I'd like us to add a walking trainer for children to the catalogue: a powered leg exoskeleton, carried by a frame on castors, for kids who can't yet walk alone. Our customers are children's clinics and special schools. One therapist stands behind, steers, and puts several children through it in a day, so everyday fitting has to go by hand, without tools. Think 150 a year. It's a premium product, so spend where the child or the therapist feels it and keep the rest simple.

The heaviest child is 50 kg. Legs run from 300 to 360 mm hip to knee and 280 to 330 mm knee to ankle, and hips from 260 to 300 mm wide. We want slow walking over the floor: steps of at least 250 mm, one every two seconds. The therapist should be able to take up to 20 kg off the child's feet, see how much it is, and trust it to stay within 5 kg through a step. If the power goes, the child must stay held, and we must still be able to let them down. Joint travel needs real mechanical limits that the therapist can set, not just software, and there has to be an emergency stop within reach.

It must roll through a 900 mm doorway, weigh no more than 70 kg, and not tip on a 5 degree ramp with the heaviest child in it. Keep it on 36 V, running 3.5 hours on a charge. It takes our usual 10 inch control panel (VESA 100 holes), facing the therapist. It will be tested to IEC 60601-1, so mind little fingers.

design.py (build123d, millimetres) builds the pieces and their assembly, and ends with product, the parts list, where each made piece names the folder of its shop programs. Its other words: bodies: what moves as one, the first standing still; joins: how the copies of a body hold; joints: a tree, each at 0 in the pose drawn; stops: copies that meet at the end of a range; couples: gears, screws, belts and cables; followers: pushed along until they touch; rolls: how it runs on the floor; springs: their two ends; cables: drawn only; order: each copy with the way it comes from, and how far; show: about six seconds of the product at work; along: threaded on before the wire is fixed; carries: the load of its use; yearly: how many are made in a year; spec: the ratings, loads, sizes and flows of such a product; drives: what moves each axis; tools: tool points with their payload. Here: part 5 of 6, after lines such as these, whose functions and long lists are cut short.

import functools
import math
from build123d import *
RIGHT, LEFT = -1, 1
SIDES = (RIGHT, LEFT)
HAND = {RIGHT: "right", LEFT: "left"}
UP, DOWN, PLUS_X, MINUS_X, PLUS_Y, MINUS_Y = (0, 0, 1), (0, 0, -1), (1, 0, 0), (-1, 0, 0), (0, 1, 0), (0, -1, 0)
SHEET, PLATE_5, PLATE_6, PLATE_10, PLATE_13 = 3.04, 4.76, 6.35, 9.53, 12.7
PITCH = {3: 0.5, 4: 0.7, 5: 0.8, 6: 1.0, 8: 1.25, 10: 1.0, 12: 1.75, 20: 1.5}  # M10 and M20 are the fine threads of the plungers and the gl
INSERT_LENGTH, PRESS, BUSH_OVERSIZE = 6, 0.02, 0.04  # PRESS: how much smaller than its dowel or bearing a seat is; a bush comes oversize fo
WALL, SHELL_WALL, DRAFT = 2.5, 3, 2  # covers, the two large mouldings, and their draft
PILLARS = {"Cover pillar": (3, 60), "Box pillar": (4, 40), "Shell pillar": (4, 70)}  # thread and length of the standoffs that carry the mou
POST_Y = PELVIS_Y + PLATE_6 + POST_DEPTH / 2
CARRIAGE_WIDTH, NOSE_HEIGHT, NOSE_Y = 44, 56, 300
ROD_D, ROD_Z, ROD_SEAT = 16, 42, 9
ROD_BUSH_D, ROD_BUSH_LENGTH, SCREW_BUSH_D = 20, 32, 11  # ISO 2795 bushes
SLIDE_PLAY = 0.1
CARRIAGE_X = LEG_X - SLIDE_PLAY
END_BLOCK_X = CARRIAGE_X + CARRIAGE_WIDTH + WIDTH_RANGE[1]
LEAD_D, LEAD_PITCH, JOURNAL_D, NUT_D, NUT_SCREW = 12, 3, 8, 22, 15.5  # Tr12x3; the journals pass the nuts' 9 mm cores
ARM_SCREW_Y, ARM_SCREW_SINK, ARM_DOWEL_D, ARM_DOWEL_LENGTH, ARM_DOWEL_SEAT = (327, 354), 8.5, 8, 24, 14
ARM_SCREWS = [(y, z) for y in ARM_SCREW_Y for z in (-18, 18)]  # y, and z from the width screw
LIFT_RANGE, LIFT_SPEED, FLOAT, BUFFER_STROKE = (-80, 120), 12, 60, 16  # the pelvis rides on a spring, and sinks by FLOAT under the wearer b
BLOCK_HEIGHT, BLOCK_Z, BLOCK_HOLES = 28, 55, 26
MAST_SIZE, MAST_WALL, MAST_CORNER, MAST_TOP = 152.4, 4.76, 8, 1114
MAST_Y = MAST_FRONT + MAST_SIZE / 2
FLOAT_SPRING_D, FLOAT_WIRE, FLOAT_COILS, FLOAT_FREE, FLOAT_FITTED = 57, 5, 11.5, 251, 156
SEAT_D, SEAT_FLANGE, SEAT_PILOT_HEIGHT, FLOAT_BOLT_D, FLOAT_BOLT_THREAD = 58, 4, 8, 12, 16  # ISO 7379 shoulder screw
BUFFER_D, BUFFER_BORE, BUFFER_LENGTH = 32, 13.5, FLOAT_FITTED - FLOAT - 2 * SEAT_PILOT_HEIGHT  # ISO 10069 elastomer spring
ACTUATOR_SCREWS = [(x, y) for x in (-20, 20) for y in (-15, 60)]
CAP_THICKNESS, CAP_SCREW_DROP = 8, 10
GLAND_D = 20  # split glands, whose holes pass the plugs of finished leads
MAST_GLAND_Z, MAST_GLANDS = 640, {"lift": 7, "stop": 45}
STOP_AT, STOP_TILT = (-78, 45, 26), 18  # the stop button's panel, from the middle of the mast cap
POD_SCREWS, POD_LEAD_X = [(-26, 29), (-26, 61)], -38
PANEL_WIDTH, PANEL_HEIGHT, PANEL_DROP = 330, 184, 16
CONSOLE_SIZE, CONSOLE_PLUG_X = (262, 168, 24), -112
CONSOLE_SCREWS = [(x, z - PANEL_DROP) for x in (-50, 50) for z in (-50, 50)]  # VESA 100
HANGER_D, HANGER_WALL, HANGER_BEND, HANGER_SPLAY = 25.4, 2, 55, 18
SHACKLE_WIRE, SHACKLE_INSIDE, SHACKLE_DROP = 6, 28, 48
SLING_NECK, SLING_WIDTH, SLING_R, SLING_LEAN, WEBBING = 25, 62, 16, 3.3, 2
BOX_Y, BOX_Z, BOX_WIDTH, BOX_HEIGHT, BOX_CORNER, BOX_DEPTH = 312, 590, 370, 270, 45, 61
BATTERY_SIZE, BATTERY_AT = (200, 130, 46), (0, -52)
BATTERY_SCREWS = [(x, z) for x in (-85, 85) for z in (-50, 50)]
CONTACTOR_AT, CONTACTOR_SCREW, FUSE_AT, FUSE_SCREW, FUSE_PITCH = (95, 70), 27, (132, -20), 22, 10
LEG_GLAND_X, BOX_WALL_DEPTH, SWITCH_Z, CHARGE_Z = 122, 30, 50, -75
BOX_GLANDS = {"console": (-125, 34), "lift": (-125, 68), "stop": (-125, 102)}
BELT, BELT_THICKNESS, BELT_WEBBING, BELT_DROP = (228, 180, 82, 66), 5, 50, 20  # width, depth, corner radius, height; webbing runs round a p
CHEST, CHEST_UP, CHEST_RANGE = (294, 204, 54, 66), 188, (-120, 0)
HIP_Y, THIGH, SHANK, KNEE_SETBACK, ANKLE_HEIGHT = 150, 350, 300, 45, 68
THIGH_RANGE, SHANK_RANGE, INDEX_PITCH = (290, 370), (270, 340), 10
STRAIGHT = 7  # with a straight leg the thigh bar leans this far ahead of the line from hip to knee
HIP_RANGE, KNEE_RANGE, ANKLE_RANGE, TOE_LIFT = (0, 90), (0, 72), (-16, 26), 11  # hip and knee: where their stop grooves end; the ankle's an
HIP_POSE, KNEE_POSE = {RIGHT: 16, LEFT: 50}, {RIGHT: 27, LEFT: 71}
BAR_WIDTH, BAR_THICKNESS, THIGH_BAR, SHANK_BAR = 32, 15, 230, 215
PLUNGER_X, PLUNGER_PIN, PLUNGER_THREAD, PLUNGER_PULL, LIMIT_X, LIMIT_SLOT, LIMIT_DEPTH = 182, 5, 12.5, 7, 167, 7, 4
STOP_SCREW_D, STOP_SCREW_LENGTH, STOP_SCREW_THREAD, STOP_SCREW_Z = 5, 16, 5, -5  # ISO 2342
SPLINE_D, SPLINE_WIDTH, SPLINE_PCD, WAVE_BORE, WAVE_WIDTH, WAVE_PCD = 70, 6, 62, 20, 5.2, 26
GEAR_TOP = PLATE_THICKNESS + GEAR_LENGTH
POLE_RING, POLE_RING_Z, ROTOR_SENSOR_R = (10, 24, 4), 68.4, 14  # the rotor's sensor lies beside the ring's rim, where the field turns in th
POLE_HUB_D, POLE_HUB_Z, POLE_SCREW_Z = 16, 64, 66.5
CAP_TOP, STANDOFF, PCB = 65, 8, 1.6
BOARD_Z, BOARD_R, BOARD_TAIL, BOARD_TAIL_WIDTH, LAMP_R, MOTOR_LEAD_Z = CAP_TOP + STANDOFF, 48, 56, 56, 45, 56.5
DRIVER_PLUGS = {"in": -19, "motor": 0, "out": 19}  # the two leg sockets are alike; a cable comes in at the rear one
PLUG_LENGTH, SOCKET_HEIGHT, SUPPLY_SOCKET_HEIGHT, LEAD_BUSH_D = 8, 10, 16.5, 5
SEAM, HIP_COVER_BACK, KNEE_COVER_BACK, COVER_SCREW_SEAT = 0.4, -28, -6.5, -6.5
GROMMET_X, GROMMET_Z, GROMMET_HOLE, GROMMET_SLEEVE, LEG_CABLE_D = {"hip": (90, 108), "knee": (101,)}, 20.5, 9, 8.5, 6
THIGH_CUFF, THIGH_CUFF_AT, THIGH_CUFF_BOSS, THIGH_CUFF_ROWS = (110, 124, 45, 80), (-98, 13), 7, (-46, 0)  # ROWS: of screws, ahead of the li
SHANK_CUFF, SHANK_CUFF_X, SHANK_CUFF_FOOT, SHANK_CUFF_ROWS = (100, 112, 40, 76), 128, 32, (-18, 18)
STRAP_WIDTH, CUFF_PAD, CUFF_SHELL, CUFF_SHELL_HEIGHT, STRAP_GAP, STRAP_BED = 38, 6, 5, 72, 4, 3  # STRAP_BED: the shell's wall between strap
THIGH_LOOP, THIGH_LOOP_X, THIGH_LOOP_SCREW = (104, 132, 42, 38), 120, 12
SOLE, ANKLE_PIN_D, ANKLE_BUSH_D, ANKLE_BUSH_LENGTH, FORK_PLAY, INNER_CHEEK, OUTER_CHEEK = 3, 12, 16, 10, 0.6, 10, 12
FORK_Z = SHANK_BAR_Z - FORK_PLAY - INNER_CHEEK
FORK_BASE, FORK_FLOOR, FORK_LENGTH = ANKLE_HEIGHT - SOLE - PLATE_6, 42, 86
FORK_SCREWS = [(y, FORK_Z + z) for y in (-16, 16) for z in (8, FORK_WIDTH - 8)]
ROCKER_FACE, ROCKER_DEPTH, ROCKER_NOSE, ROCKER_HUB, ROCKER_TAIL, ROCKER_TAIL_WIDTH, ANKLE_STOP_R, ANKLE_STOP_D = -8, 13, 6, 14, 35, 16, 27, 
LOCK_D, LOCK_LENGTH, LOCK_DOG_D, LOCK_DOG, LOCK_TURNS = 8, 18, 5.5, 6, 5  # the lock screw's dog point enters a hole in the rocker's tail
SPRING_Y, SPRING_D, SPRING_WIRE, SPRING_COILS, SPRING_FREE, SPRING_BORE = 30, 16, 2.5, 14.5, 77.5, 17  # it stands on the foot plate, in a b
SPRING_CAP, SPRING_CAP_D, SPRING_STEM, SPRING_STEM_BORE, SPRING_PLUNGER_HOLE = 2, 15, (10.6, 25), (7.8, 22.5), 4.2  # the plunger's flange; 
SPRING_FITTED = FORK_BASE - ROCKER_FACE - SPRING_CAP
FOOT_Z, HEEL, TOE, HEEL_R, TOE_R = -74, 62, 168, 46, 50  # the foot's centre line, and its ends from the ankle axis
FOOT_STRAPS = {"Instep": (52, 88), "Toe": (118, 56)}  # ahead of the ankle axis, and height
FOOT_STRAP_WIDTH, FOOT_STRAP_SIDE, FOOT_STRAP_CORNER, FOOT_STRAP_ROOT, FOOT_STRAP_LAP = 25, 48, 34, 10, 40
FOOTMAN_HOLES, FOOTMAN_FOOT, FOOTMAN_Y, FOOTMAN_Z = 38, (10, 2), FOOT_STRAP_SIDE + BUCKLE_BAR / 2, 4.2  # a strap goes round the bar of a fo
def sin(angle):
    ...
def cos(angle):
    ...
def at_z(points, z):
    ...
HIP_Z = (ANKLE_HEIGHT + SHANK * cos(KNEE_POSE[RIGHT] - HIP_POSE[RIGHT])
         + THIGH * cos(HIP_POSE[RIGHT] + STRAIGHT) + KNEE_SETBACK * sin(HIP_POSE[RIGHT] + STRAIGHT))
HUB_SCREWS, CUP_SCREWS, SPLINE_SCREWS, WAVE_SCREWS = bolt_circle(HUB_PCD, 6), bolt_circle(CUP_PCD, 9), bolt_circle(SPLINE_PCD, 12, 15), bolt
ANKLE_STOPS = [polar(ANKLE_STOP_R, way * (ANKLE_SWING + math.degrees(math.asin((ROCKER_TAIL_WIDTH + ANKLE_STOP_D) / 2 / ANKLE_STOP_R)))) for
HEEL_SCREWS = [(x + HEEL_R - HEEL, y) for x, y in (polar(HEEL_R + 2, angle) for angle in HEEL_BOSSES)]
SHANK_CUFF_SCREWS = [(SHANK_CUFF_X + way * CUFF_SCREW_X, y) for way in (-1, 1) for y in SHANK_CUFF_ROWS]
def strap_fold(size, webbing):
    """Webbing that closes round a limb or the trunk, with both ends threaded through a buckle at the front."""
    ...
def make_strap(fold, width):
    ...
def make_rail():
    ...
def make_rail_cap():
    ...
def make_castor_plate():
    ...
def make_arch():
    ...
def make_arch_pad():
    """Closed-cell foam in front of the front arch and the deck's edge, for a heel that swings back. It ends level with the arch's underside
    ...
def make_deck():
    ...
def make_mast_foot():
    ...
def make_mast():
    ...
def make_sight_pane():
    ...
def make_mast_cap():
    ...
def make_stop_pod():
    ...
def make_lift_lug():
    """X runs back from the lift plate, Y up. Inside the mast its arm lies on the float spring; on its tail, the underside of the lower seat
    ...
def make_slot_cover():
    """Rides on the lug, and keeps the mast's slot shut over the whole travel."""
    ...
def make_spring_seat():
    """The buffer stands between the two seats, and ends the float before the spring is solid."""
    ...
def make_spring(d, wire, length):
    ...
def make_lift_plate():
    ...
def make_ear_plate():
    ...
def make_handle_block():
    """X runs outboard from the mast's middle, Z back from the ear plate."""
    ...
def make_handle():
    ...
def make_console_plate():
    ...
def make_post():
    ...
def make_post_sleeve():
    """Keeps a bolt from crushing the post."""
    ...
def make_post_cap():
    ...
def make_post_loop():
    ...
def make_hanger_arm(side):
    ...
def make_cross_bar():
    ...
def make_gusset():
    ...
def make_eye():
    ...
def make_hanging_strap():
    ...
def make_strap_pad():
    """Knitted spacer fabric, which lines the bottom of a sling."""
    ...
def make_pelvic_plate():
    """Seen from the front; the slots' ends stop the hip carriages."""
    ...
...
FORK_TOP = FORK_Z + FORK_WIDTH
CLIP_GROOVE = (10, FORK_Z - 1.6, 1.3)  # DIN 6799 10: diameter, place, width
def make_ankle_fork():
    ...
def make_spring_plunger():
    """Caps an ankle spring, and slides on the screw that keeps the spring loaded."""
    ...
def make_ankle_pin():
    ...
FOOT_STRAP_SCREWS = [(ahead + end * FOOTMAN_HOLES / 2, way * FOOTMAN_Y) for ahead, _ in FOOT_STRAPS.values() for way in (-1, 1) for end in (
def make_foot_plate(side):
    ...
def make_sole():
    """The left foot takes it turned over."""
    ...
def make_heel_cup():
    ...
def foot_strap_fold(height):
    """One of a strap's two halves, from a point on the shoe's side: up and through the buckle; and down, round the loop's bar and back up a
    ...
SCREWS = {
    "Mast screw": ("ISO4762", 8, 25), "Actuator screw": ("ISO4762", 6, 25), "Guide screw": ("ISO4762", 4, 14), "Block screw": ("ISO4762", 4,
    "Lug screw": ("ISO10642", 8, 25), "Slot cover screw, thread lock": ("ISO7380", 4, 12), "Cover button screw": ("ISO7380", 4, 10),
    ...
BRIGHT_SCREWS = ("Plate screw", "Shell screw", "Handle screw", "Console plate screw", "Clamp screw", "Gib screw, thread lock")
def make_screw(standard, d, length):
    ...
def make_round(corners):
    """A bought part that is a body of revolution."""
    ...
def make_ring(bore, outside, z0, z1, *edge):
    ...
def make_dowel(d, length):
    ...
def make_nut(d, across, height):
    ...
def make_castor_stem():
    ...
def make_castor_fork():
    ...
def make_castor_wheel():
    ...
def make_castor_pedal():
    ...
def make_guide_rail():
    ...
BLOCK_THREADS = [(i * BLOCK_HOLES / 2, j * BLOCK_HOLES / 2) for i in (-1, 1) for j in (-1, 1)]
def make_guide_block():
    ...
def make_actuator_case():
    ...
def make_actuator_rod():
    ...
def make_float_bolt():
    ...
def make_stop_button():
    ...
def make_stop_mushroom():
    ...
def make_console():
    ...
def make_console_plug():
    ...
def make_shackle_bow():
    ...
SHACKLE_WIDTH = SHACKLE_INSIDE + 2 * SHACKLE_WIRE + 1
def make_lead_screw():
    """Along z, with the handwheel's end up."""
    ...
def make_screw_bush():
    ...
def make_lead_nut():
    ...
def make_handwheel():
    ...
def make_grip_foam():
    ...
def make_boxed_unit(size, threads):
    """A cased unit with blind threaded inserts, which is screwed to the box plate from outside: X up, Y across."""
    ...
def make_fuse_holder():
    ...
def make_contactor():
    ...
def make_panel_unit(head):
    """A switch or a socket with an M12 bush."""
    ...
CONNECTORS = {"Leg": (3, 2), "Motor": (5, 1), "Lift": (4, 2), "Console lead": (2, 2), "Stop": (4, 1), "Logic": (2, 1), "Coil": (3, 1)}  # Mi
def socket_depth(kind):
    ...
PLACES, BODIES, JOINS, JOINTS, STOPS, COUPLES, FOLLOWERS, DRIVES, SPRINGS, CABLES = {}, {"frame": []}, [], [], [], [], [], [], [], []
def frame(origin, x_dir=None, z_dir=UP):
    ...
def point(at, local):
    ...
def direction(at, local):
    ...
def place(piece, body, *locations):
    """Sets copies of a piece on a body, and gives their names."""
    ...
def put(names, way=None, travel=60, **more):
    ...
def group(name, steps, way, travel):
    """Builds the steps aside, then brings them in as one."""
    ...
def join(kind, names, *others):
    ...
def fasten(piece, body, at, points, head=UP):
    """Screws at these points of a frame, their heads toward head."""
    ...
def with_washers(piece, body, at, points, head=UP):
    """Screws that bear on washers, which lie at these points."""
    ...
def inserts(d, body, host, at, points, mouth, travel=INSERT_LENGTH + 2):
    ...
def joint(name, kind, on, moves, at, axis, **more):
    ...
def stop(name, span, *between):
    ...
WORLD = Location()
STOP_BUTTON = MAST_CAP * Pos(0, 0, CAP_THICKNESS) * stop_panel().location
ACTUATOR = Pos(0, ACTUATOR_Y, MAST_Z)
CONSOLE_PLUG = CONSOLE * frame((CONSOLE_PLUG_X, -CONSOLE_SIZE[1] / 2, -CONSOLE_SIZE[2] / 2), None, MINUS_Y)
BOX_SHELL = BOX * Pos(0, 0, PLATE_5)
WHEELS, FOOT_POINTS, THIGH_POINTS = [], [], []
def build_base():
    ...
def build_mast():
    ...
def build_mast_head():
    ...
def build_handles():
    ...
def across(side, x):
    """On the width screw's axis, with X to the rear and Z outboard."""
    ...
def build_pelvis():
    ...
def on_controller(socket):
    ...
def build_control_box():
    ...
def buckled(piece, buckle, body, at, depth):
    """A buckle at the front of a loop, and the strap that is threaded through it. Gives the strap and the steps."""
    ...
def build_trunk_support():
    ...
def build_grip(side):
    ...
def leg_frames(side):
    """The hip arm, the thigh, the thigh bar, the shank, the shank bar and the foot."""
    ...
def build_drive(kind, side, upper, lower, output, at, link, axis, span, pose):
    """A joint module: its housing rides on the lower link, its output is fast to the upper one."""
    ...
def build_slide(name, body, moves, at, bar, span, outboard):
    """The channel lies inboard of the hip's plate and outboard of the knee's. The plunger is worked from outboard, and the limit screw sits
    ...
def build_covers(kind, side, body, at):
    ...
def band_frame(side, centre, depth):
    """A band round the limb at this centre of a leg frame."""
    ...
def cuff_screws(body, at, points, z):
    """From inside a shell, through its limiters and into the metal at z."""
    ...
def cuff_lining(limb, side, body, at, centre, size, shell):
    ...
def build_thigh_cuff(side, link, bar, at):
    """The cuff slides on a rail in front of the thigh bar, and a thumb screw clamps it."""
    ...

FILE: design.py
def build_shank_cuff(side, body, at):
    centre = (SHANK_CUFF_X, 0, -SHANK_CUFF_FOOT - SHANK_CUFF[0] / 2)
    shell = place("Shank cuff shell", body, at * frame(centre, (-side, 0, 0)))
    return [put(shell, direction(at, DOWN), 20), *cuff_screws(body, at, SHANK_CUFF_SCREWS, 0), *cuff_lining("Shank", side, body, at, centre, SHANK_CUFF, shell)]


def build_thigh_loop(side, body, at):
    band, seat = at * band_frame(side, (THIGH_LOOP_X, 0, HIP_COVER_BACK - THIGH_LOOP[0] / 2), THIGH_LOOP[1]), HIP_COVER_BACK - WEBBING
    loop, steps = buckled("Thigh loop", "Cuff buckle", body, band, THIGH_LOOP[1])
    steps.append(put(join("sew", place("Loop pad", body, at * Pos(THIGH_LOOP_X, 0, seat - CUFF_PAD)), *loop), direction(at, PLUS_X), 45))
    return group(f"{HAND[side]} thigh loop", steps, direction(at, DOWN), 20) + with_washers("Strap screw", body, at, [(THIGH_LOOP_X, way * THIGH_LOOP_SCREW, seat) for way in (-1, 1)], DOWN)


def plunger_stroke(angle):
    """How far the rocker's nose has pushed a plunger in, with the ankle at that angle."""
    turn = abs(angle - TOE_LIFT)
    return round(SPRING_Y * sin(turn) + (ROCKER_NOSE - ROCKER_FACE) * (1 - cos(turn)) + 0.05, 1)


def build_foot(side, upper, bar, at):
    """The pin is fast in the shank bar, and a bush in each cheek of the fork turns on it."""
    body, name, out, inboard, down = f"{HAND[side]} foot", f"{HAND[side]} ankle", direction(at, UP), direction(at, DOWN), direction(at, PLUS_X)
    under = at * frame((FORK_BASE + PLATE_6, 0, FOOT_Z), (0, -side, 0), MINUS_X)
    fork, plate, cup = place("Ankle fork", body, at), place(f"Foot plate {HAND[side]}", body, under), place("Heel cup", body, under * Pos(0, 0, PLATE_6))
    up = direction(under, UP)
    bushes = [put(join("press", place("Ankle bush", body, at * frame((0, 0, SPRING_Z + way * (BAR_THICKNESS / 2 + SLIDE_PLAY)), None, (0, 0, way))), *fork), direction(at, (0, 0, way)), 15)
              for way in (-1, 1)]
    foot = [put(plate), *group(f"{name} fork", [put(fork), *bushes], up, 15), fasten("Fork screw, thread lock", body, at, [(FORK_BASE + PLATE_6, y, z) for y, z in FORK_SCREWS], PLUS_X),
            *group(f"{HAND[side]} heel cup", [put(cup), inserts(4, body, cup, under, at_z(HEEL_SCREWS, PLATE_6), DOWN)], up, 15), fasten("Heel cup screw", body, under, at_z(HEEL_SCREWS, 0), DOWN),
            put(join("glue", place("Sole", body, under * (Pos(0, 0, -SOLE) if side == RIGHT else Rot(180, 0, 0))), *plate), down, 10)]
    for strap, (ahead, height) in FOOT_STRAPS.items():
        buckle = place("Foot buckle", body, under * frame((ahead, 0, PLATE_6 + height - WEBBING), PLUS_Y))
        halves = place(f"{strap} strap", body, *[under * frame((ahead, way * FOOT_STRAP_SIDE, PLATE_6 + FOOT_STRAP_ROOT), UP, (0, -way, 0)) for way in (-1, 1)])
        loops = place("Footman loop", body, *[under * Pos(ahead, way * FOOTMAN_Y, PLATE_6) for way in (-1, 1)])
        for half, loop in zip(halves, loops):
            join("tie", [half], loop)
        foot += group(f"{HAND[side]} {strap.lower()} strap", [put(buckle), put(loops, down, 10), put(halves, in_place="threaded")], up, 60)
    foot.append(fasten("Footman loop screw, thread lock", body, under, at_z(FOOT_STRAP_SCREWS, PLATE_6 + FOOTMAN_FOOT[1])))
    for way in (-1, 1):
        slide, seat = f"{name} {'rear' if way == side else 'front'} plunger", at * frame((FORK_BASE, way * SPRING_Y, SPRING_Z), None, MINUS_X)
        top = seat * Pos(0, 0, SPRING_FITTED + SPRING_CAP)
        spring, plunger = place("Ankle spring", slide, seat), place("Spring plunger", slide, top)
        foot += [put(spring, up, 50), put(plunger, up, 30), tether := fasten("Spring screw, thread lock", body, top, [(0, 0, -SPRING_STEM_BORE[1])])]
        SPRINGS.append({"copy": spring[0], "from": [body, point(seat, (0, 0, 0))], "to": [slide, point(seat, (0, 0, SPRING_FITTED))]})
        joint(slide, "slide", body, slide, point(top, (0, 0, -SPRING_STEM_BORE[1])), down, range=[0, plunger_stroke(ANKLE_RANGE[way != side])])
        stop(slide, [0], plunger, tether["put"])
        FOLLOWERS.append({"joint": slide, "between": plunger + bar, "toward": -1})
    dowels = join("press", place("Ankle stop pin", body, *[at * Pos(x, y, FORK_Z + 1.5) for x, y in ANKLE_STOPS]), *fork)
    span = [end - TOE_LIFT for end in ANKLE_RANGE]
    joint(name, "hinge", upper, body, point(at, (0, 0, SPRING_Z)), MINUS_X, range=span, after={"lift": LIFT_RANGE[1]})
    for dowel, end in zip(dowels, span[::side]):
        stop(name, [end], [dowel], bar)
    lock = place("Ankle lock screw", f"{name} lock", at * Pos(ANKLE_STOP_R, 0, FORK_TOP + LOCK_TURNS * PITCH[LOCK_D]))  # backed off; run in, it pins the foot with its toes up
    joint(f"{name} lock", "screw", body, f"{name} lock", point(at, (ANKLE_STOP_R, 0, FORK_TOP)), inboard, range=[0, 360 * LOCK_TURNS], pitch=PITCH[LOCK_D])
    stop(f"{name} lock", [360 * LOCK_TURNS], lock, fork)
    FOOT_POINTS.append({"on": plate[0], "at": point(under, (0, 0, PLATE_6))})
    return [*group(body, foot, down, 60),
            put(join("press", place("Ankle pin", upper, at), *bar), out, 45), put(place("Ankle clip", upper, at * Pos(0, 0, CLIP_GROOVE[1] + 0.05)), direction(at, MINUS_X), 20),
            put(dowels, out, 40), put(lock, out, 15)]


def build_leg(side):
    hand = HAND[side]
    carriage, thigh, lower_thigh, shank, lower_shank = (f"{hand} {part}" for part in ("hip carriage", "thigh", "lower thigh", "shank", "lower shank"))
    arm_at, thigh_at, thigh_bar_at, shank_at, shank_bar_at, foot_at = leg_frames(side)
    arm, thigh_bar, shank_bar = place(f"Hip arm {hand}", carriage, arm_at), place(f"Thigh bar {hand}", lower_thigh, thigh_bar_at), place(f"Shank bar {hand}", lower_shank, shank_bar_at)
    steps = [put(arm)] + build_drive("hip", side, carriage, thigh, arm_at, thigh_at, arm, MINUS_X, HIP_RANGE, HIP_POSE[side])
    channel, locks = build_slide(f"{hand} thigh length", thigh, lower_thigh, thigh_at, thigh_bar, [end - THIGH for end in THIGH_RANGE], False)
    steps += channel + [put(thigh_bar, direction(thigh_at, PLUS_X), 100)] + locks
    steps += build_drive("knee", side, lower_thigh, shank, thigh_bar_at, shank_at, thigh_bar, PLUS_X, KNEE_RANGE, KNEE_POSE[side])
    channel, locks = build_slide(f"{hand} shank length", shank, lower_shank, shank_at, shank_bar, [end - SHANK for end in SHANK_RANGE], True)
    steps += channel + group(f"{hand} lower leg", [put(shank_bar)] + build_foot(side, lower_shank, shank_bar, foot_at), direction(shank_at, PLUS_X), 130) + locks
    steps += build_covers("hip", side, thigh, thigh_at) + build_covers("knee", side, shank, shank_at)
    steps += build_shank_cuff(side, shank, shank_at) + build_thigh_cuff(side, lower_thigh, thigh_bar, thigh_bar_at) + build_thigh_loop(side, thigh, thigh_at)
    return [{"group": f"{hand} leg", "steps": steps}, put([f"@{hand} leg"], path=[[-side * (ARM_DOWEL_LENGTH - ARM_DOWEL_SEAT + 1), 0, 0], [0, -300, 0]]),
            fasten("Hip arm screw, thread lock", carriage, across(side, CARRIAGE_X), [(y - POST_Y, z, CARRIAGE_WIDTH - ARM_SCREW_SINK) for y, z in ARM_SCREWS])]


ORDER = build_base()
MAST_STEPS, FLOAT_BOLT_STEPS = build_mast()
ORDER += MAST_STEPS + build_handles()
PELVIS_STEPS, HANGER_FITTINGS = build_pelvis()
ORDER += PELVIS_STEPS + build_control_box() + build_leg(RIGHT) + build_leg(LEFT) + build_grip(RIGHT) + build_grip(LEFT) + build_trunk_support() + HANGER_FITTINGS
ORDER += FLOAT_BOLT_STEPS + build_mast_head()


# ---------------------------------------------------------------- cables

RED_WIRE, BLACK_WIRE, MAST_CABLE_D = "#b0261c rubber", "black rubber", 5
HIP_LOOP_Z, KNEE_LOOP, MAST_LOOP_Z = {RIGHT: 320, LEFT: 350}, {RIGHT: 165, LEFT: 215}, 480


def via(body, at, *stations):
    """Points of a cable in a frame, each with the way that the cable runs there."""
    return [[body, point(at, p), direction(at, tuple(Vector(way).normalized()))] for p, way in stations]


def cable(d, through, finish=BLACK_WIRE):
    CABLES.append({"d": d, "finish": finish, "through": through})


def backward(through):
    return [[body, p, [-v for v in way]] for body, p, way in through[::-1]]


def from_controller(plug, across=0.0):
    return via("pelvis", on_controller(plug), ((across, 0, (SUPPLY_SOCKET_HEIGHT if plug == "drives" else SOCKET_HEIGHT) + PLUG_LENGTH), UP))


def from_driver(side, body, at, plug, grommet):
    """From a socket on the driver board, down through the cover's tail and out at a grommet."""
    y, z, seat = -side * DRIVER_PLUGS[plug], BOARD_Z + PCB + socket_depth("Leg") / 2, grommet_seat(grommet, -side)
    inner = seat.origin - seat.z_dir * (WALL + 5)
    drop = inner - seat.z_dir * 19
    return via(body, at, ((BOARD_TAIL + PLUG_LENGTH, y, z), PLUS_X), ((drop.X, (y + drop.Y) / 2, z - 25), (0, drop.Y - y, -40)), (tuple(inner), seat.z_dir), (tuple(seat.origin + seat.z_dir * 10), seat.z_dir))


def wire_leg(side):
    hand, (_, thigh_at, thigh_bar_at, shank_at, *_) = HAND[side], leg_frames(side)
    thigh, shank, x = f"{hand} thigh", f"{hand} shank", side * LEG_GLAND_X
    way = [((24, -118, 42), (-1, -0.4, 0))] if side == RIGHT else [((27, 6, 45), PLUS_Y), ((27, 88, 45), PLUS_Y)]
    inside = via("pelvis", BOX_SHELL, *way, ((-25, x, 39), MINUS_X)) + via("pelvis", BOX_SHELL * BOX_SIDE_SEATS[f"{hand} leg"].location, ((0, 0, -12), UP), ((0, 0, 24), UP))
    loop = via("pelvis", WORLD, ((side * 170, BOX_Y - 20, HIP_LOOP_Z[side]), (side, -1.2, 0)), ((side * 215, BOX_Y - 65, HIP_LOOP_Z[side] + 110), (0, -0.15, 1)))
    cable(LEG_CABLE_D, from_controller(f"{hand} leg") + inside + loop + backward(from_driver(side, thigh, thigh_at, "in", GROMMET_X["hip"][0])))
    behind = via(f"{hand} lower thigh", thigh_bar_at, ((-KNEE_LOOP[side] / 2 - 20, side * KNEE_LOOP[side], GROMMET_Z), (1, side * 0.3, 0)))
    cable(LEG_CABLE_D, from_driver(side, thigh, thigh_at, "out", GROMMET_X["hip"][1]) + behind + backward(from_driver(side, shank, shank_at, "in", GROMMET_X["knee"][0])))
    for body, at in ((thigh, thigh_at), (shank, shank_at)):
        x, z = BOARD_TAIL + PLUG_LENGTH, BOARD_Z + PCB + socket_depth("Motor") / 2
        cable(3, via(body, at, ((WINDING_R, 0, MOTOR_LEAD_Z), PLUS_X), ((x, 0, MOTOR_LEAD_Z), PLUS_X), ((x + 9.5, 0, (MOTOR_LEAD_Z + z) / 2), UP), ((x, 0, z), MINUS_X)), RED_WIRE)


def wire_mast():
    """Three loops take up the lift's travel. Two enter the mast; the console's hangs beside it."""
    wall, top, mast = -MAST_SIZE / 2, MAST_TOP + CAP_THICKNESS, Pos(0, MAST_Y, 0)

    def into_mast(name):
        x, y = wall - 40, MAST_GLANDS[name]
        return via("frame", mast, ((x, y - 110, MAST_LOOP_Z + y), PLUS_Y), ((x, y - 5, MAST_GLAND_Z - 40), UP), ((wall - 22, y, MAST_GLAND_Z), PLUS_X), ((wall + 10, y, MAST_GLAND_Z), PLUS_X))

    ways = {"lift": into_mast("lift") + via("frame", ACTUATOR, ((0, 50, 205), DOWN), ((0, 50, 173), DOWN)),
            "stop": into_mast("stop") + via("frame", mast, ((POD_LEAD_X, STOP_AT[1], MAST_GLAND_Z + 30), UP), ((POD_LEAD_X, STOP_AT[1], top - 2), UP)) + via("frame", STOP_BUTTON, ((0, 0, -26), UP)),
            "console": via("frame", mast, ((wall - 30, -30, MAST_LOOP_Z - 45), PLUS_Y), ((wall - 32, 90, 570), (0, 0.4, 1))) + via("frame", CONSOLE_PLUG, ((0, 0, 56), DOWN))}
    for name, (x, up) in BOX_GLANDS.items():
        cable(MAST_CABLE_D, from_controller(name) + via("pelvis", BOX_SHELL, ((up, x, BOX_DEPTH - 10), UP), ((up, x, BOX_DEPTH + 24), UP)) + ways[name])


def wire_box():
    """In the box's frame: up, across, and back from its plate."""
    def inside(*stations):
        return via("pelvis", BOX_SHELL, *stations)

    edge, top, fuse_end, depth = BATTERY_SIZE[0] / 2, BATTERY_AT[1] + BATTERY_SIZE[1] / 2, FUSE_SCREW + 7, BOX_WALL_DEPTH
    (fuse_x, fuse_up), (relay_x, relay_up), panel = FUSE_AT, CONTACTOR_AT, BOX_WIDTH / 2 - 21
    cable(4, inside(((-95, edge, 13), PLUS_Y), ((fuse_up - fuse_end, fuse_x, 13), PLUS_X)), RED_WIRE)
    cable(4, inside(((fuse_up + fuse_end, fuse_x - FUSE_PITCH, 13), PLUS_X), ((relay_up - 25, fuse_x - 2, 31), (1, 0, 0.4)), ((relay_up, relay_x + 14, 39), MINUS_Y)), RED_WIRE)
    cable(4, inside(((relay_up, relay_x - 14, 39), MINUS_Y), ((relay_up - 6, 40, 47), MINUS_Y)) + backward(from_controller("drives", 3.6)), RED_WIRE)
    cable(4, inside(((top, 40, 27), PLUS_X), ((top + 32, 22, 46), (1, -0.6, 0.2))) + backward(from_controller("drives", -3.6)))
    cable(2, inside(((fuse_up + fuse_end, fuse_x, 13), PLUS_X), ((SWITCH_Z - 2, panel, depth), PLUS_Y)), RED_WIRE)
    cable(2, inside(((SWITCH_Z + 2, panel, depth), MINUS_Y), ((relay_up + 38, relay_x + 20, 33), MINUS_Y), ((relay_up + 34, 28, 37), MINUS_Y)) + backward(from_controller("logic", 1.5)), RED_WIRE)
    cable(3, inside(((relay_up + 14, relay_x - 14, 25), (1, -1, 0)), ((relay_up + 24, 15, 39), MINUS_Y)) + backward(from_controller("coil")))
    cable(2, inside(((CHARGE_Z - 3, panel, depth), MINUS_Y), ((CHARGE_Z - 3, edge, depth - 7), MINUS_Y)))
    cable(2, inside(((CHARGE_Z, panel, depth - 2), MINUS_Y), ((fuse_up - fuse_end, fuse_x + 21, 20), PLUS_X), ((fuse_up + fuse_end, fuse_x + 24, 13), PLUS_X),
                    ((fuse_up + fuse_end + 9, fuse_x + 17, 13), MINUS_Y), ((fuse_up + fuse_end, fuse_x + FUSE_PITCH, 13), MINUS_X)), RED_WIRE)
    cable(2, inside(((CHARGE_Z + 3, panel, depth), MINUS_Y), ((fuse_up, fuse_x + 14, 46), PLUS_X), ((relay_up + 20, fuse_x + 4, 48), (1, -0.5, 0)),
                    ((relay_up + 46, relay_x, 46), MINUS_Y), ((relay_up + 42, 26, 44), MINUS_Y)) + backward(from_controller("logic", -1.5)))


wire_box()
wire_mast()
wire_leg(RIGHT)
wire_leg(LEFT)

ALUMINIUM, STRONG_ALUMINIUM, SHEET_ALUMINIUM = "aluminium 6061-T6", "aluminium 7075-T6", "aluminium 5052-H32"
STEEL, STRONG_STEEL, STAINLESS = "mild steel S235", "structural steel S355", "stainless steel 304"
ORANGE, PALE_ORANGE, WHITE, YELLOW = "#ec6a14 paint", "#e8a888 paint", "#f1f1ec paint", "#f2cf1d paint"
WHITE_ABS, BLACK, DARK_GREY, CLOTH = "#f1f1ec plastic", "black anodised", "#2e3032 paint", "black fabric"
CASTOR = "medical swivel castor 75 with wide brake pedal, M12 stem, 80 kg"
LIFT_ACTUATOR = "linear actuator for patient lifts, 36 V 60 W, 1500 N, stroke 200, self-locking, push only, with load brake, hand drive, Hall encoder and end switches"
STOP_SWITCH = "emergency stop button 22 mm, latching, two break contacts, 48 V 3 A"
LEAD_SCREW = "lead screw Tr12x3, right and left hand, with two flanged bronze nuts"
REDUCER = "strain wave reducer component set, size 20, ratio 100 (CSD-20-100)"
MOTOR = "frameless brushless motor 60 x 10, 36 V 150 W, 0.42 N m rated, 1.2 N m peak, with thermistor"
PLUNGER = "index plunger M10x1, pin 5, spring loaded, with locking patch"


def made(material, finish):
    return {"material": material, "finish": finish}


def bought(name, material, finish, grams, threads=None):
    return {"bought": name, "material": material, "finish": finish, "grams": grams, **({"threads": threads} if threads else {})}


def thread(male, d, start, end, pitch=None):
    return {"male": male, "d": d, "pitch": pitch or PITCH[d], "from": list(start), "to": list(end)}


def pillar(piece):
    d, length = PILLARS[piece]
    return bought(f"hexagon standoff M{d} x {length}, male and female", "aluminium", "aluminium", round(d * length / 35),
                  [thread(True, d, (0, 0, 0), (0, 0, -INSERT_LENGTH)), thread(False, d, (0, 0, length), (0, 0, length - 10))])


def connector(kind):
    return "keyed latching connector pair Micro-Fit 3.0, {} x {} poles, 8 A a pole".format(*CONNECTORS[kind])


def box_threads(points):
    return [thread(False, 4, a, b) for a, b in zip(in_box(points, 0), in_box(points, 7))]


PIECES = {
    "Rail": made(STEEL, ORANGE),
    "Rail cap": made(STEEL, ORANGE),
    "Castor plate": made(STEEL, ORANGE),
    "Deck": made(STEEL, ORANGE),
    "Arch": made(STRONG_STEEL, ORANGE),
    "Arch pad": made("foam", "black rubber"),

    "Mast foot": made(ALUMINIUM, ORANGE),
    "Mast": made(ALUMINIUM, ORANGE),
    "Mast cap": made("PA12", ORANGE),
    "Stop pod": made("PA12", YELLOW),
    "Lift lug": made(ALUMINIUM, BLACK),
    "Lift plate": made(ALUMINIUM, BLACK),
    "Slot cover": made(ALUMINIUM, BLACK),
    "Sight pane": made("acrylic", "clear"),
    "Spring seat": made(ALUMINIUM, "aluminium"),
    "Float spring": made("spring steel", "blackened steel"),
    "Ear plate": made(ALUMINIUM, PALE_ORANGE),
    "Handle block": made(ALUMINIUM, BLACK),
    "Handle": made(STAINLESS, "stainless steel"),
    "Console plate": made(ALUMINIUM, "aluminium"),
    "Post": made(STRONG_STEEL, WHITE),
    "Hanger arm right": made(STRONG_STEEL, WHITE),
    "Hanger arm left": made(STRONG_STEEL, WHITE),
    "Post sleeve": made(STRONG_STEEL, WHITE),
    "Cross bar": made(STRONG_STEEL, WHITE),
    "Gusset": made(STRONG_STEEL, WHITE),
    "Eye": made(STRONG_STEEL, WHITE),
    "Post loop": made(STRONG_STEEL, WHITE),
    "Post cap": made("PA12", WHITE),
    "Hanging strap": made("fabric", CLOTH),
    "Strap pad": made("fabric", CLOTH),
    "Pelvic plate": made(ALUMINIUM, BLACK),
    "Pelvic shell right": made("ABS", WHITE_ABS),
    "Pelvic shell left": made("ABS", WHITE_ABS),
    "End block": made(ALUMINIUM, BLACK),
    "Hip carriage": made(ALUMINIUM, BLACK),
    "Grip clamp": made(ALUMINIUM, "aluminium"),
    "Grip arm": made(STAINLESS, "chrome"),
    "Arm pad": made("foam", "black rubber"),
    "Arm pad cover": made("fabric", CLOTH),
    "Box plate": made(SHEET_ALUMINIUM, BLACK),
    "Box shell": made("ABS", "#e8a888 plastic"),
    "Controller board": made("FR4", "green plastic"),
    "Spine plate": made(SHEET_ALUMINIUM, BLACK),
    "Spine spacer": made(ALUMINIUM, BLACK),
    "Back pad": made("foam", "black rubber"),
    "Waist belt": made("fabric", CLOTH),
    "Chest belt": made("fabric", CLOTH),
    "Shoulder strap": made("fabric", CLOTH),
    "Shoulder tab": made("fabric", CLOTH),
    "Waist strap": made("fabric", CLOTH),
    "Chest strap": made("fabric", CLOTH),
    "Belt clamp": made(ALUMINIUM, BLACK),
    "Saddle arm": made(ALUMINIUM, BLACK),
    "Saddle guide": made(ALUMINIUM, BLACK),
    "Saddle plate": made(SHEET_ALUMINIUM, BLACK),
    "Saddle pad": made("foam", "black rubber"),
    "Joint plate": made(STRONG_ALUMINIUM, BLACK),
    "Output hub": made(STRONG_ALUMINIUM, "aluminium"),
    "Drive housing": made(ALUMINIUM, "aluminium"),
    "Motor housing": made(ALUMINIUM, "aluminium"),
    "Wave hub": made(STRONG_ALUMINIUM, "aluminium"),
    "Rotor shaft": made("stainless steel 303", "stainless steel"),  # not magnetic: the output's magnet lies in its bore
    "Motor cap": made(ALUMINIUM, "aluminium"),
    "Encoder rod": made("brass C360", "brass"),
    "Driver board": made("FR4", "green plastic"),
    "Hip cover": made("ABS", WHITE_ABS),
    "Hip inner cover right": made("PA12", DARK_GREY),
    "Hip inner cover left": made("PA12", DARK_GREY),
    "Knee cover": made("ABS", WHITE_ABS),
    "Knee inner cover right": made("PA12", DARK_GREY),
    "Knee inner cover left": made("PA12", DARK_GREY),
    "Light ring": made("acrylic", "#8fb0ff plastic"),
    "Hip arm right": made(ALUMINIUM, BLACK),
    "Hip arm left": made(ALUMINIUM, BLACK),
    "Thigh bar right": made(ALUMINIUM, BLACK),
    "Thigh bar left": made(ALUMINIUM, BLACK),
    "Shank bar right": made(ALUMINIUM, BLACK),
    "Shank bar left": made(ALUMINIUM, BLACK),
    "Slide channel": made(ALUMINIUM, BLACK),
    "Cuff rail": made(ALUMINIUM, BLACK),
    "Cuff slider": made(ALUMINIUM, BLACK),
    "Cuff arm": made(ALUMINIUM, BLACK),
    "Thigh cuff shell": made("PA12", "black plastic"),
    "Thigh cuff pad": made("foam", CLOTH),
    "Thigh cuff strap": made("fabric", CLOTH),
    "Shank cuff shell": made("PA12", "black plastic"),
    "Shank cuff pad": made("foam", CLOTH),
    "Shank cuff strap": made("fabric", CLOTH),
    "Thigh loop": made("fabric", CLOTH),
    "Loop pad": made("foam", CLOTH),
    "Ankle fork": made(ALUMINIUM, BLACK),
    "Ankle pin": made("stainless steel 303", "stainless steel"),
    "Ankle spring": made("spring steel", "blackened steel"),
    "Spring plunger": made("brass C360", "brass"),
    "Foot plate right": made(ALUMINIUM, BLACK),
    "Foot plate left": made(ALUMINIUM, BLACK),
    "Sole": made("rubber", "black rubber"),
    "Heel cup": made("PA12", "black plastic"),
    "Instep strap": made("fabric", CLOTH),
    "Toe strap": made("fabric", CLOTH),
    "Castor stem": bought(CASTOR, "steel", "zinc steel", 90, [thread(True, 12, (0, 0, 0), (0, 0, 20))]),
    "Castor fork": bought(CASTOR, "PA6", "#dcdcd6 plastic", 190),
    "Castor pedal": bought(CASTOR, "PA6", "#2c8fa6 plastic", 15),
    "Castor wheel": bought(CASTOR, "rubber", "#77777a rubber", 110),
    "Lift actuator": bought(LIFT_ACTUATOR, "aluminium", "aluminium", 1350, [thread(False, 6, (x, y, 0), (x, y, 14)) for x, y in ACTUATOR_SCREWS]),
    "Lift actuator rod": bought(LIFT_ACTUATOR, "stainless steel", "stainless steel", 300, [thread(False, 10, (0, 0, 0), (0, 0, -20), 1.5)]),
    "Float bolt": bought("shoulder screw ISO 7379, 12 x 180, M10, with locking patch", "hardened steel", "blackened steel", 185, [thread(True, 10, (0, 0, 0), (0, 0, -FLOAT_BOLT_THREAD), 1.5)]),
    "Float buffer": bought("elastomer spring ISO 10069, 32 x 13.5 x 80, polyurethane 90 Shore A", "rubber", "#b0261c rubber", 65),
    "Lift rail": bought("profile rail, size 15, 460 long, black chromed", "steel", "blackened steel", 667),
    "Lift rail block": bought("profile rail block, size 15, HGH15CA", "steel", "steel", 180, [thread(False, 4, (x, y, BLOCK_HEIGHT), (x, y, BLOCK_HEIGHT - 6)) for x, y in BLOCK_THREADS]),
    "Emergency stop button": bought(STOP_SWITCH, "PA6", "#f2cf1d plastic", 35, [thread(True, 22, (0, 0, 0), (0, 0, -12), 1)]),
    "Emergency stop mushroom": bought(STOP_SWITCH, "PA6", "#d8381e plastic", 12),
    "Stop button nut": bought("lock nut M22x1", "PA6", "black plastic", 2, [thread(False, 22, (0, 0, 0), (0, 0, 4), 1)]),
    "Console": bought("touch panel computer, 10 inch, 12 V 8 W, CAN, VESA 100", "aluminium", "aluminium", 900, [thread(False, 4, (x, z + PANEL_DROP, 0), (x, z + PANEL_DROP, -8)) for x, z in CONSOLE_SCREWS]
                          + [thread(False, 12, *[(CONSOLE_PLUG_X, up - CONSOLE_SIZE[1] / 2, -CONSOLE_SIZE[2] / 2) for up in (0, 10)], 1)]),
    "Console plug": bought("keyed circular plug M12, 5 poles", "brass", "chrome", 35, [thread(True, 12, (0, 0, 0), (0, 0, -8), 1)]),
    "Shackle": bought("D shackle 6 mm, 4 kN, bow", "stainless steel", "stainless steel", 35, [thread(False, 8, (SHACKLE_WIDTH / 2 - SHACKLE_WIRE - 1, 0, 0), (SHACKLE_WIDTH / 2, 0, 0))]),
    "Shackle pin": bought("D shackle 6 mm, 4 kN, screw pin", "stainless steel", "stainless steel", 18, [thread(True, 8, (0, 0, 9 - SHACKLE_WIDTH), (0, 0, -SHACKLE_WIDTH))]),
    "Tube plug": bought("domed plug for 25.4 tube", "PA6", "white plastic", 4),
    "Guide rod": bought("precision shaft 16 h6, hardened and ground", "steel", "steel", 805),
    "Width screw": bought(LEAD_SCREW, "steel", "steel", 420),
    "Lead nut right": bought(LEAD_SCREW, "bronze", "bronze", 110),
    "Lead nut left": bought(LEAD_SCREW, "bronze", "bronze", 110),
    "Carriage bush": bought("sintered bronze bush 16 x 20 x 32", "bronze", "bronze", 24),
    "Screw bush": bought("sintered bronze flanged bush 8 x 11 x 12, flange 14 x 1.5", "bronze", "bronze", 5),
    "Handwheel": bought("three-spoke handwheel 125, bore 8, polished", "aluminium", "aluminium", 250, [thread(False, 5, (13, 0, 9), (JOURNAL_D / 2, 0, 9))]),
    "Foam grip": bought("foam grip sleeve for 22 tube, 180 long", "foam", "#3c3e3e rubber", 20),
    "Battery": bought("lithium-ion battery 36 V 10 Ah, 30 A, with protection board and thermistor", "ABS", "#27406e plastic", 1900, box_threads(BATTERY_SCREWS)),
    "Contactor": bought("DC contactor 48 V 50 A, coil 12 V 2 W", "PA6", "black plastic", 130, box_threads([(-CONTACTOR_SCREW, 0), (CONTACTOR_SCREW, 0)])),
    "Fuse holder": bought("fuse holder, three ways on one feed, with mini blade fuses 58 V, 25 A, 3 A and 5 A", "PA6", "black plastic", 55, box_threads([(0, -FUSE_SCREW), (0, FUSE_SCREW)])),
    "Main switch": bought("latching push switch M12, 48 V 3 A", "stainless steel", "stainless steel", 14, [thread(True, 12, (0, 0, 0), (0, 0, -10), 1.5)]),
    "Charging socket": bought("keyed charging socket M12, 3 poles, 48 V 4 A", "brass", "chrome", 14, [thread(True, 12, (0, 0, 0), (0, 0, -10), 1.5)]),
    "Socket cap": bought("push-on sealing cap for an M12 socket", "rubber", "black rubber", 1),
    "Cable gland": bought("split cable gland M20x1.5, with a slit seal for 5 to 6.5 mm", "PA6", "black plastic", 10, [thread(True, GLAND_D, (0, 0, 0), (0, 0, -9))]),
    "Gland nut": bought("lock nut M20x1.5", "PA6", "black plastic", 2, [thread(False, GLAND_D, (0, 0, 0), (0, 0, 5))]),
    "Panel nut": bought("lock nut M12x1.5", "brass", "chrome", 2, [thread(False, 12, (0, 0, 0), (0, 0, 3), 1.5)]),
    "Grommet": bought("split grommet with sleeve, for a 9 mm hole", "rubber", "black rubber", 1),
    "Trunk buckle": bought("side-release buckle 50 mm, adjustable at both ends", "acetal (POM)", "#3a3c3e plastic", 30),
    "Cuff buckle": bought("side-release buckle 38 mm, adjustable at both ends", "acetal (POM)", "#3a3c3e plastic", 17),
    "Foot buckle": bought("side-release buckle 25 mm, adjustable at both ends", "acetal (POM)", "#3a3c3e plastic", 8),
    "Shoulder adjuster": bought("ladder lock 38 mm", "acetal (POM)", "#3a3c3e plastic", 7),
    "Sling adjuster": bought("ladder lock 25 mm, 2 kN", "aluminium", BLACK, 9),
    "Motor stator": bought(MOTOR, "steel", "copper", 165),
    "Motor rotor": bought(MOTOR, "steel", "steel", 70),
    "Wave generator": bought(REDUCER, "steel", "steel", 55, [thread(False, 3, (x, y, GEAR_TOP), (x, y, GEAR_TOP - WAVE_WIDTH)) for x, y in WAVE_SCREWS]),
    "Flexspline": bought(REDUCER, "steel", "steel", 20),
    "Circular spline": bought(REDUCER, "steel", "steel", 70),
    "Crossed roller bearing outer ring": bought("crossed roller bearing RA6008 UU, 60 x 76 x 8", "steel", "steel", 48),
    "Front bearing outer ring": {"bought": "BEARING 6802"},
    "Rear bearing outer ring": {"bought": "BEARING 6801"},
    "Crossed roller bearing inner ring": bought("crossed roller bearing RA6008 UU, 60 x 76 x 8", "steel", "steel", 42),
    "Front bearing inner ring": {"bought": "BEARING 6802"},
    "Rear bearing inner ring": {"bought": "BEARING 6801"},
    "Bearing wave washer": {**bought("wave washer for a 21 mm bore, 15.8 x 20.7 x 0.3, 17-7 PH, 1.8 high when free, 67 N at 0.7", "spring steel", "stainless steel", 0.3), "flexible": True},
    "Rotor encoder ring": bought("encoder magnet ring 24 x 4, bonded NdFeB, 14 poles round its rim, on a set-screw hub, bore 10", "steel", "blackened steel", 11,
                                 [thread(False, 3, (POLE_HUB_D / 2, 0, POLE_SCREW_Z), (POLE_RING[0] / 2, 0, POLE_SCREW_Z))]),
    "Output encoder magnet": bought("encoder magnet 6 x 2, magnetised across its diameter", "steel", "chrome", 0.5),
    "Driver standoff": bought("hexagon standoff M3 x 8, male and female", "brass", "brass", 2, [thread(True, 3, (0, 0, 0), (0, 0, -8)), thread(False, 3, (0, 0, STANDOFF), (0, 0, STANDOFF - 6))]),
    "Cover pillar": pillar("Cover pillar"),
    "Box pillar": pillar("Box pillar"),
    "Shell pillar": pillar("Shell pillar"),
    "Board standoff": {"bought": "STANDOFF M3x12"},
    "Stop pin": bought("hardened dowel pin ISO 8734, 8 m6 x 20", "hardened steel", "steel", 8),
    "Stop screw": bought("headless screw with shank ISO 2342, M5 x 16, 45H, with locking patch", "hardened steel", "blackened steel", 2,
                         [thread(True, STOP_SCREW_D, (0, 0, 0), (0, 0, -STOP_SCREW_THREAD))]),
    "Hip arm dowel": bought("hardened dowel pin ISO 8734, 8 m6 x 24", "hardened steel", "steel", 9),
    "Ankle stop pin": bought("hardened dowel pin ISO 8734, 5 m6 x 35", "hardened steel", "steel", 5),
    "Index plunger": bought(PLUNGER, "steel", "blackened steel", 14, [thread(True, 10, (0, 0, 0), (0, 0, -PLUNGER_THREAD))]),
    "Index plunger pin": bought(PLUNGER, "steel", "black plastic", 9),
    "Plunger ring": bought("distance ring for index plunger M10, 10.2 x 15 x 5", "steel", "blackened steel", 4),
    "Cuff thumb screw": bought("lobed thumb screw M6x30", "steel", "black plastic", 12, [thread(True, 6, (0, 0, 0), (0, 0, -30))]),
    "Chest thumb screw": bought("lobed thumb screw M6x16", "steel", "black plastic", 10, [thread(True, 6, (0, 0, 0), (0, 0, -16))]),
    "Ankle lock screw": bought("lobed thumb screw M8x18, class 12.9, with dog point and locking patch", "hardened steel", "black plastic", 14, [thread(True, LOCK_D, (0, 0, 0), (0, 0, LOCK_DOG - LOCK_LENGTH))]),
    "Ankle bush": bought("self-lubricating bronze bush ISO 4379, 12 x 16 x 10", "bronze", "bronze", 8),
    "Leg socket": bought(connector("Leg"), "PA6", "black plastic", 2),
    "Leg plug": bought(connector("Leg"), "PA6", "black plastic", 2),
    "Motor socket": bought(connector("Motor"), "PA6", "black plastic", 2),
    "Motor plug": bought(connector("Motor"), "PA6", "black plastic", 2),
    "Lift socket": bought(connector("Lift"), "PA6", "black plastic", 2),
    "Lift plug": bought(connector("Lift"), "PA6", "black plastic", 2),
    "Console lead socket": bought(connector("Console lead"), "PA6", "black plastic", 2),
    "Console lead plug": bought(connector("Console lead"), "PA6", "black plastic", 2),
    "Stop socket": bought(connector("Stop"), "PA6", "black plastic", 2),
    "Stop plug": bought(connector("Stop"), "PA6", "black plastic", 2),
    "Logic socket": bought(connector("Logic"), "PA6", "black plastic", 2),
    "Logic plug": bought(connector("Logic"), "PA6", "black plastic", 2),
    "Coil socket": bought(connector("Coil"), "PA6", "black plastic", 2),
    "Coil plug": bought(connector("Coil"), "PA6", "black plastic", 2),
    "Supply socket": bought("keyed connector pair XT60, 60 A", "PA6", "#f2cf1d plastic", 4),
    "Supply plug": bought("keyed connector pair XT60, 60 A", "PA6", "#f2cf1d plastic", 4),
    "Lead bush": bought("cable bush 3.5 x 5 x 8", "PA6", "white plastic", 1),
    "Ankle clip": {"bought": "DIN6799 10"},
    "Washer M4": bought("large washer ISO 7093 M4", "stainless steel", "stainless steel", 1),
    "Washer M8": {"bought": "ISO7089 M8"},
    "Ear nut": {"bought": "ISO7040 M6"},
    "Console plate nut": {"bought": "ISO7040 M5"},
    "Handle collar": bought("tube collar for 19 tube, 23 x 16", "brass", "chrome", 16),
    "Castor nut": bought("hexagon weld nut DIN 929 M12", "steel", "steel", 14, [thread(False, 12, (0, 0, -1.2), (0, 0, 10))]),
    "Cable tie": bought("cable tie 2.5 x 100", "PA6", "black plastic", 0.3),
    "Compression limiter": bought("flanged compression limiter M4, 6 x 6, flange 9", "stainless steel", "stainless steel", 1),
    "Footman loop": bought("footman loop for 25 mm webbing, holes at 38", "stainless steel", "stainless steel", 6),
    "Insert M3": {"bought": "INSERT M3x6"},
    "Insert M4": {"bought": "INSERT M4x6"},
    **{name: {"bought": "{} M{}x{}".format(*size), **({"finish": "zinc steel"} if name in BRIGHT_SCREWS else {})} for name, size in SCREWS.items()},
}
for piece_name, entry in PIECES.items():
    if "bought" not in entry:
        entry["folder"] = piece_name.lower().replace(" ", "_")


STEP, STEP_AHEAD, STEP_SECONDS, WALKING_LIFT, SOLE_GAP = 280, 18, 2, 18, 3  # STEP_AHEAD: the middle of a foot's way, ahead of the hip
STANDING_LEG, BOB = 625, 8  # from hip down to ankle when a heel lands; the pelvis rises by BOB in between
# The swinging foot, by the phase of the step: the end of the sole that leads, its share of the stride, its height over the floor, and the ankle.
# The floor turns the ankle while the toe or the heel is on it; in the air, the springs hold it.
SWING = {0: (0, 0, 0, None), 0.06: (TOE, 0, 0, 24.5), 0.15: (TOE, 0, 0, 20), 0.25: (TOE, 0, 0, TOE_LIFT), 0.37: (TOE, 0.16, 12, TOE_LIFT), 0.5: (TOE, 0.42, 24, TOE_LIFT),
         0.63: (TOE, 0.68, 26, TOE_LIFT), 0.75: (-HEEL, 0.9, 24, TOE_LIFT), 0.87: (-HEEL, 1, 0, TOE_LIFT)}
KEY_FRAMES = [step + phase for step in range(3) for phase in SWING if step + phase >= 0.5]


def leg_pose(side, ahead, below, end=0, ankle=None):
    """The joints that bring an end of the sole so far ahead of the middle of its way, and so far below the hip. Without an angle for the ankle, the sole lies flat."""
    thigh, lower = (THIGH, KNEE_SETBACK), (SHANK, 0) if ankle is None else shifted(turned_by([(ANKLE_HEIGHT, end)], ankle), (SHANK, 0))[0]
    target = (below - ANKLE_HEIGHT if ankle is None else below, STEP_AHEAD + ahead)
    (a, b, reach), (setback, foot, lean) = zip(*[(math.hypot(x, y), math.degrees(math.atan2(y, x))) for x, y in (thigh, lower, target)])
    at_hip, at_foot = (math.degrees(math.acos((near * near + reach * reach - far * far) / (2 * near * reach))) for near, far in ((a, b), (b, a)))
    hip, shank = lean + at_hip + setback - STRAIGHT, lean - at_foot - foot
    return {f"{HAND[side]} hip": hip - HIP_POSE[side], f"{HAND[side]} knee": hip - shank - KNEE_POSE[side], f"{HAND[side]} ankle": (-shank if ankle is None else ankle) - TOE_LIFT}


def stride(steps):
    """So many steps after the right foot has come down flat. The standing foot pushes the frame along, and the pelvis rises and falls on its spring."""
    standing, phase = SIDES[int(steps) % 2], round(steps % 1, 2)
    floor = STANDING_LEG + BOB * sin(180 * phase) + ANKLE_HEIGHT
    end, share, height, ankle = SWING[phase]
    move = {**leg_pose(standing, STEP * (0.5 - phase), floor), **leg_pose(-standing, end + STEP * (2 * share - 0.5 - phase), floor - height, end, ankle),
            "float": floor + SOLE_GAP - HIP_Z - WALKING_LIFT, "roll": STEP * (steps - 0.5)}
    return {name: round(value, 1) for name, value in move.items()}


SHOW = [{"move": {**stride(KEY_FRAMES[0]), "lift": WALKING_LIFT, "handwheel": 720}, "seconds": WALKING_LIFT / LIFT_SPEED},
        *[{"move": stride(steps), "seconds": round(STEP_SECONDS * (steps - before), 2), "steady": True} for before, steps in zip(KEY_FRAMES, KEY_FRAMES[1:])]]


def copies(piece, shape):
    return [location * shape for location in PLACES[piece]]


def screws(piece):
    return copies(piece, make_screw(*SCREWS[piece]))


if __name__ == "__main__":
    assembly = Compound(children=[
        *copies("Rail", make_rail()),  # Rail
        *copies("Rail cap", make_rail_cap()),  # Rail cap
        *copies("Castor plate", make_castor_plate()),  # Castor plate
        *copies("Deck", make_deck()),  # Deck
        *copies("Arch", make_arch()),  # Arch
        *copies("Arch pad", make_arch_pad()),  # Arch pad
        *copies("Mast foot", make_mast_foot()),  # Mast foot
        *copies("Mast", make_mast()),  # Mast
        *copies("Mast cap", make_mast_cap()),  # Mast cap
        *copies("Stop pod", make_stop_pod()),  # Stop pod
        *copies("Lift lug", make_lift_lug()),  # Lift lug
        *copies("Lift plate", make_lift_plate()),  # Lift plate
        *copies("Slot cover", make_slot_cover()),  # Slot cover
        *copies("Sight pane", make_sight_pane()),  # Sight pane
        *copies("Spring seat", make_spring_seat()),  # Spring seat
        *copies("Float spring", make_spring(FLOAT_SPRING_D, FLOAT_WIRE, FLOAT_FITTED)),  # Float spring
        *copies("Ear plate", make_ear_plate()),  # Ear plate
        *copies("Handle block", make_handle_block()),  # Handle block
        *copies("Handle", make_handle()),  # Handle
        *copies("Console plate", make_console_plate()),  # Console plate
        *copies("Post", make_post()),  # Post
        *copies("Hanger arm right", make_hanger_arm(RIGHT)),  # Hanger arm right
        *copies("Hanger arm left", make_hanger_arm(LEFT)),  # Hanger arm left
        *copies("Post sleeve", make_post_sleeve()),  # Post sleeve
        *copies("Cross bar", make_cross_bar()),  # Cross bar
        *copies("Gusset", make_gusset()),  # Gusset
        *copies("Eye", make_eye()),  # Eye
        *copies("Post loop", make_post_loop()),  # Post loop
        *copies("Post cap", make_post_cap()),  # Post cap
        *copies("Hanging strap", make_hanging_strap()),  # Hanging strap
        *copies("Strap pad", make_strap_pad()),  # Strap pad
        *copies("Pelvic plate", make_pelvic_plate()),  # Pelvic plate
        *copies("Pelvic shell right", make_pelvic_shell(RIGHT)),  # Pelvic shell right
        *copies("Pelvic shell left", make_pelvic_shell(LEFT)),  # Pelvic shell left
        *copies("End block", make_end_block()),  # End block
        *copies("Hip carriage", make_hip_carriage()),  # Hip carriage
        *copies("Grip clamp", make_grip_clamp()),  # Grip clamp
        *copies("Grip arm", make_grip_arm()),  # Grip arm
        *copies("Arm pad", make_arm_pad()),  # Arm pad
        *copies("Arm pad cover", make_arm_pad_cover()),  # Arm pad cover
        *copies("Box plate", make_box_plate()),  # Box plate
        *copies("Box shell", make_box_shell()),  # Box shell
        *copies("Controller board", make_controller_board()),  # Controller board
        *copies("Spine plate", make_spine_plate()),  # Spine plate
        *copies("Spine spacer", make_spine_spacer()),  # Spine spacer
        *copies("Back pad", make_back_pad()),  # Back pad
        *copies("Waist belt", make_trunk_band(BELT)),  # Waist belt
        *copies("Chest belt", make_trunk_band(CHEST)),  # Chest belt
        *copies("Shoulder strap", make_strap(SHOULDER_FOLD, STRAP_WIDTH)),  # Shoulder strap
        *copies("Shoulder tab", make_strap(SHOULDER_TAB_FOLD, STRAP_WIDTH)),  # Shoulder tab
        *copies("Waist strap", make_strap(strap_fold(BELT, BELT_WEBBING), BELT_WEBBING)),  # Waist strap
        *copies("Chest strap", make_strap(strap_fold(CHEST, BELT_WEBBING), BELT_WEBBING)),  # Chest strap
        *copies("Belt clamp", make_belt_clamp()),  # Belt clamp
        *copies("Saddle arm", make_saddle_arm()),  # Saddle arm
        *copies("Saddle guide", make_saddle_guide()),  # Saddle guide
        *copies("Saddle plate", make_saddle_plate()),  # Saddle plate
        *copies("Saddle pad", make_saddle_pad()),  # Saddle pad
        *copies("Joint plate", make_joint_plate()),  # Joint plate
        *copies("Output hub", make_output_hub()),  # Output hub
        *copies("Drive housing", make_drive_housing()),  # Drive housing
        *copies("Motor housing", make_motor_housing()),  # Motor housing
        *copies("Wave hub", make_wave_hub()),  # Wave hub
        *copies("Rotor shaft", make_rotor_shaft()),  # Rotor shaft
        *copies("Motor cap", make_motor_cap()),  # Motor cap
        *copies("Encoder rod", make_encoder_rod()),  # Encoder rod
        *copies("Driver board", make_driver_board()),  # Driver board
        *copies("Hip cover", make_outer_cover("hip")),  # Hip cover
        *copies("Hip inner cover right", make_inner_cover("hip", RIGHT)),  # Hip inner cover right
        *copies("Hip inner cover left", make_inner_cover("hip", LEFT)),  # Hip inner cover left
        *copies("Knee cover", make_outer_cover("knee")),  # Knee cover
        *copies("Knee inner cover right", make_inner_cover("knee", RIGHT)),  # Knee inner cover right
        *copies("Knee inner cover left", make_inner_cover("knee", LEFT)),  # Knee inner cover left
        *copies("Light ring", make_light_ring()),  # Light ring
        *copies("Hip arm right", make_hip_arm(RIGHT)),  # Hip arm right
        *copies("Hip arm left", make_hip_arm(LEFT)),  # Hip arm left
        *copies("Thigh bar right", make_thigh_bar(RIGHT)),  # Thigh bar right
        *copies("Thigh bar left", make_thigh_bar(LEFT)),  # Thigh bar left
        *copies("Shank bar right", make_shank_bar(RIGHT)),  # Shank bar right
        *copies("Shank bar left", make_shank_bar(LEFT)),  # Shank bar left
        *copies("Slide channel", make_slide_channel()),  # Slide channel
        *copies("Cuff rail", make_cuff_rail()),  # Cuff rail
        *copies("Cuff slider", make_cuff_slider()),  # Cuff slider
        *copies("Cuff arm", make_cuff_arm()),  # Cuff arm
        *copies("Thigh cuff shell", make_cuff_shell(THIGH_CUFF, THIGH_CUFF_BOSS, THIGH_CUFF_ROWS)),  # Thigh cuff shell
        *copies("Thigh cuff pad", make_cuff_pad(THIGH_CUFF)),  # Thigh cuff pad
        *copies("Thigh cuff strap", make_cuff_strap(THIGH_CUFF)),  # Thigh cuff strap
        *copies("Shank cuff shell", make_cuff_shell(SHANK_CUFF, SHANK_CUFF_FOOT, SHANK_CUFF_ROWS)),  # Shank cuff shell
        *copies("Shank cuff pad", make_cuff_pad(SHANK_CUFF)),  # Shank cuff pad
        *copies("Shank cuff strap", make_cuff_strap(SHANK_CUFF)),  # Shank cuff strap
        *copies("Thigh loop", make_thigh_loop()),  # Thigh loop
        *copies("Loop pad", make_loop_pad()),  # Loop pad
        *copies("Ankle fork", make_ankle_fork()),  # Ankle fork
        *copies("Ankle pin", make_ankle_pin()),  # Ankle pin
        *copies("Ankle spring", make_spring(SPRING_D, SPRING_WIRE, SPRING_FITTED)),  # Ankle spring
        *copies("Spring plunger", make_spring_plunger()),  # Spring plunger
        *copies("Foot plate right", make_foot_plate(RIGHT)),  # Foot plate right
        *copies("Foot plate left", make_foot_plate(LEFT)),  # Foot plate left
        *copies("Sole", make_sole()),  # Sole
        *copies("Heel cup", make_heel_cup()),  # Heel cup
        *copies("Instep strap", make_strap(foot_strap_fold(FOOT_STRAPS["Instep"][1]), FOOT_STRAP_WIDTH)),  # Instep strap
        *copies("Toe strap", make_strap(foot_strap_fold(FOOT_STRAPS["Toe"][1]), FOOT_STRAP_WIDTH)),  # Toe strap
        *copies("Castor stem", make_castor_stem()),  # Castor stem
        *copies("Castor fork", make_castor_fork()),  # Castor fork
        *copies("Castor pedal", make_castor_pedal()),  # Castor pedal
        *copies("Castor wheel", make_castor_wheel()),  # Castor wheel
        *copies("Lift actuator", make_actuator_case()),  # Lift actuator
        *copies("Lift actuator rod", make_actuator_rod()),  # Lift actuator rod
        *copies("Float bolt", make_float_bolt()),  # Float bolt
        *copies("Float buffer", make_ring(BUFFER_BORE, BUFFER_D, 0, BUFFER_LENGTH)),  # Float buffer
        *copies("Lift rail", make_guide_rail()),  # Lift rail
        *copies("Lift rail block", make_guide_block()),  # Lift rail block
        *copies("Emergency stop button", make_stop_button()),  # Emergency stop button
        *copies("Emergency stop mushroom", make_stop_mushroom()),  # Emergency stop mushroom
        *copies("Stop button nut", make_nut(22, 26, 4)),  # Stop button nut
        *copies("Console", make_console()),  # Console
        *copies("Console plug", make_console_plug()),  # Console plug
        *copies("Shackle", make_shackle_bow()),  # Shackle
        *copies("Shackle pin", make_round([(0, -SHACKLE_WIDTH), (4, -SHACKLE_WIDTH, 0.6), (4, 0), (6, 0), (6, 4, 1), (0, 4)])),  # Shackle pin
        *copies("Tube plug", make_round([(0, -12), (HANGER_D / 2 - HANGER_WALL - 0.05, -12, 1), (HANGER_D / 2 - HANGER_WALL - 0.05, 0), (HANGER_D / 2, 0), (HANGER_D / 2, 5, 2.5), (0, 7)])),  # Tube plug
        *copies("Guide rod", make_dowel(ROD_D - 0.02, 2 * (END_BLOCK_X + ROD_SEAT - 0.2))),  # Guide rod
        *copies("Width screw", make_lead_screw()),  # Width screw
        *copies("Lead nut right", make_lead_nut()),  # Lead nut right
        *copies("Lead nut left", make_lead_nut()),  # Lead nut left
        *copies("Carriage bush", make_ring(ROD_D + 0.04, ROD_BUSH_D + BUSH_OVERSIZE, 0, ROD_BUSH_LENGTH, 0.4)),  # Carriage bush
        *copies("Screw bush", make_screw_bush()),  # Screw bush
        *copies("Handwheel", make_handwheel()),  # Handwheel
        *copies("Foam grip", make_grip_foam()),  # Foam grip
        *copies("Battery", make_boxed_unit(BATTERY_SIZE, BATTERY_SCREWS)),  # Battery
        *copies("Contactor", make_contactor()),  # Contactor
        *copies("Fuse holder", make_fuse_holder()),  # Fuse holder
        *copies("Main switch", make_panel_unit(3)),  # Main switch
        *copies("Charging socket", make_panel_unit(6)),  # Charging socket
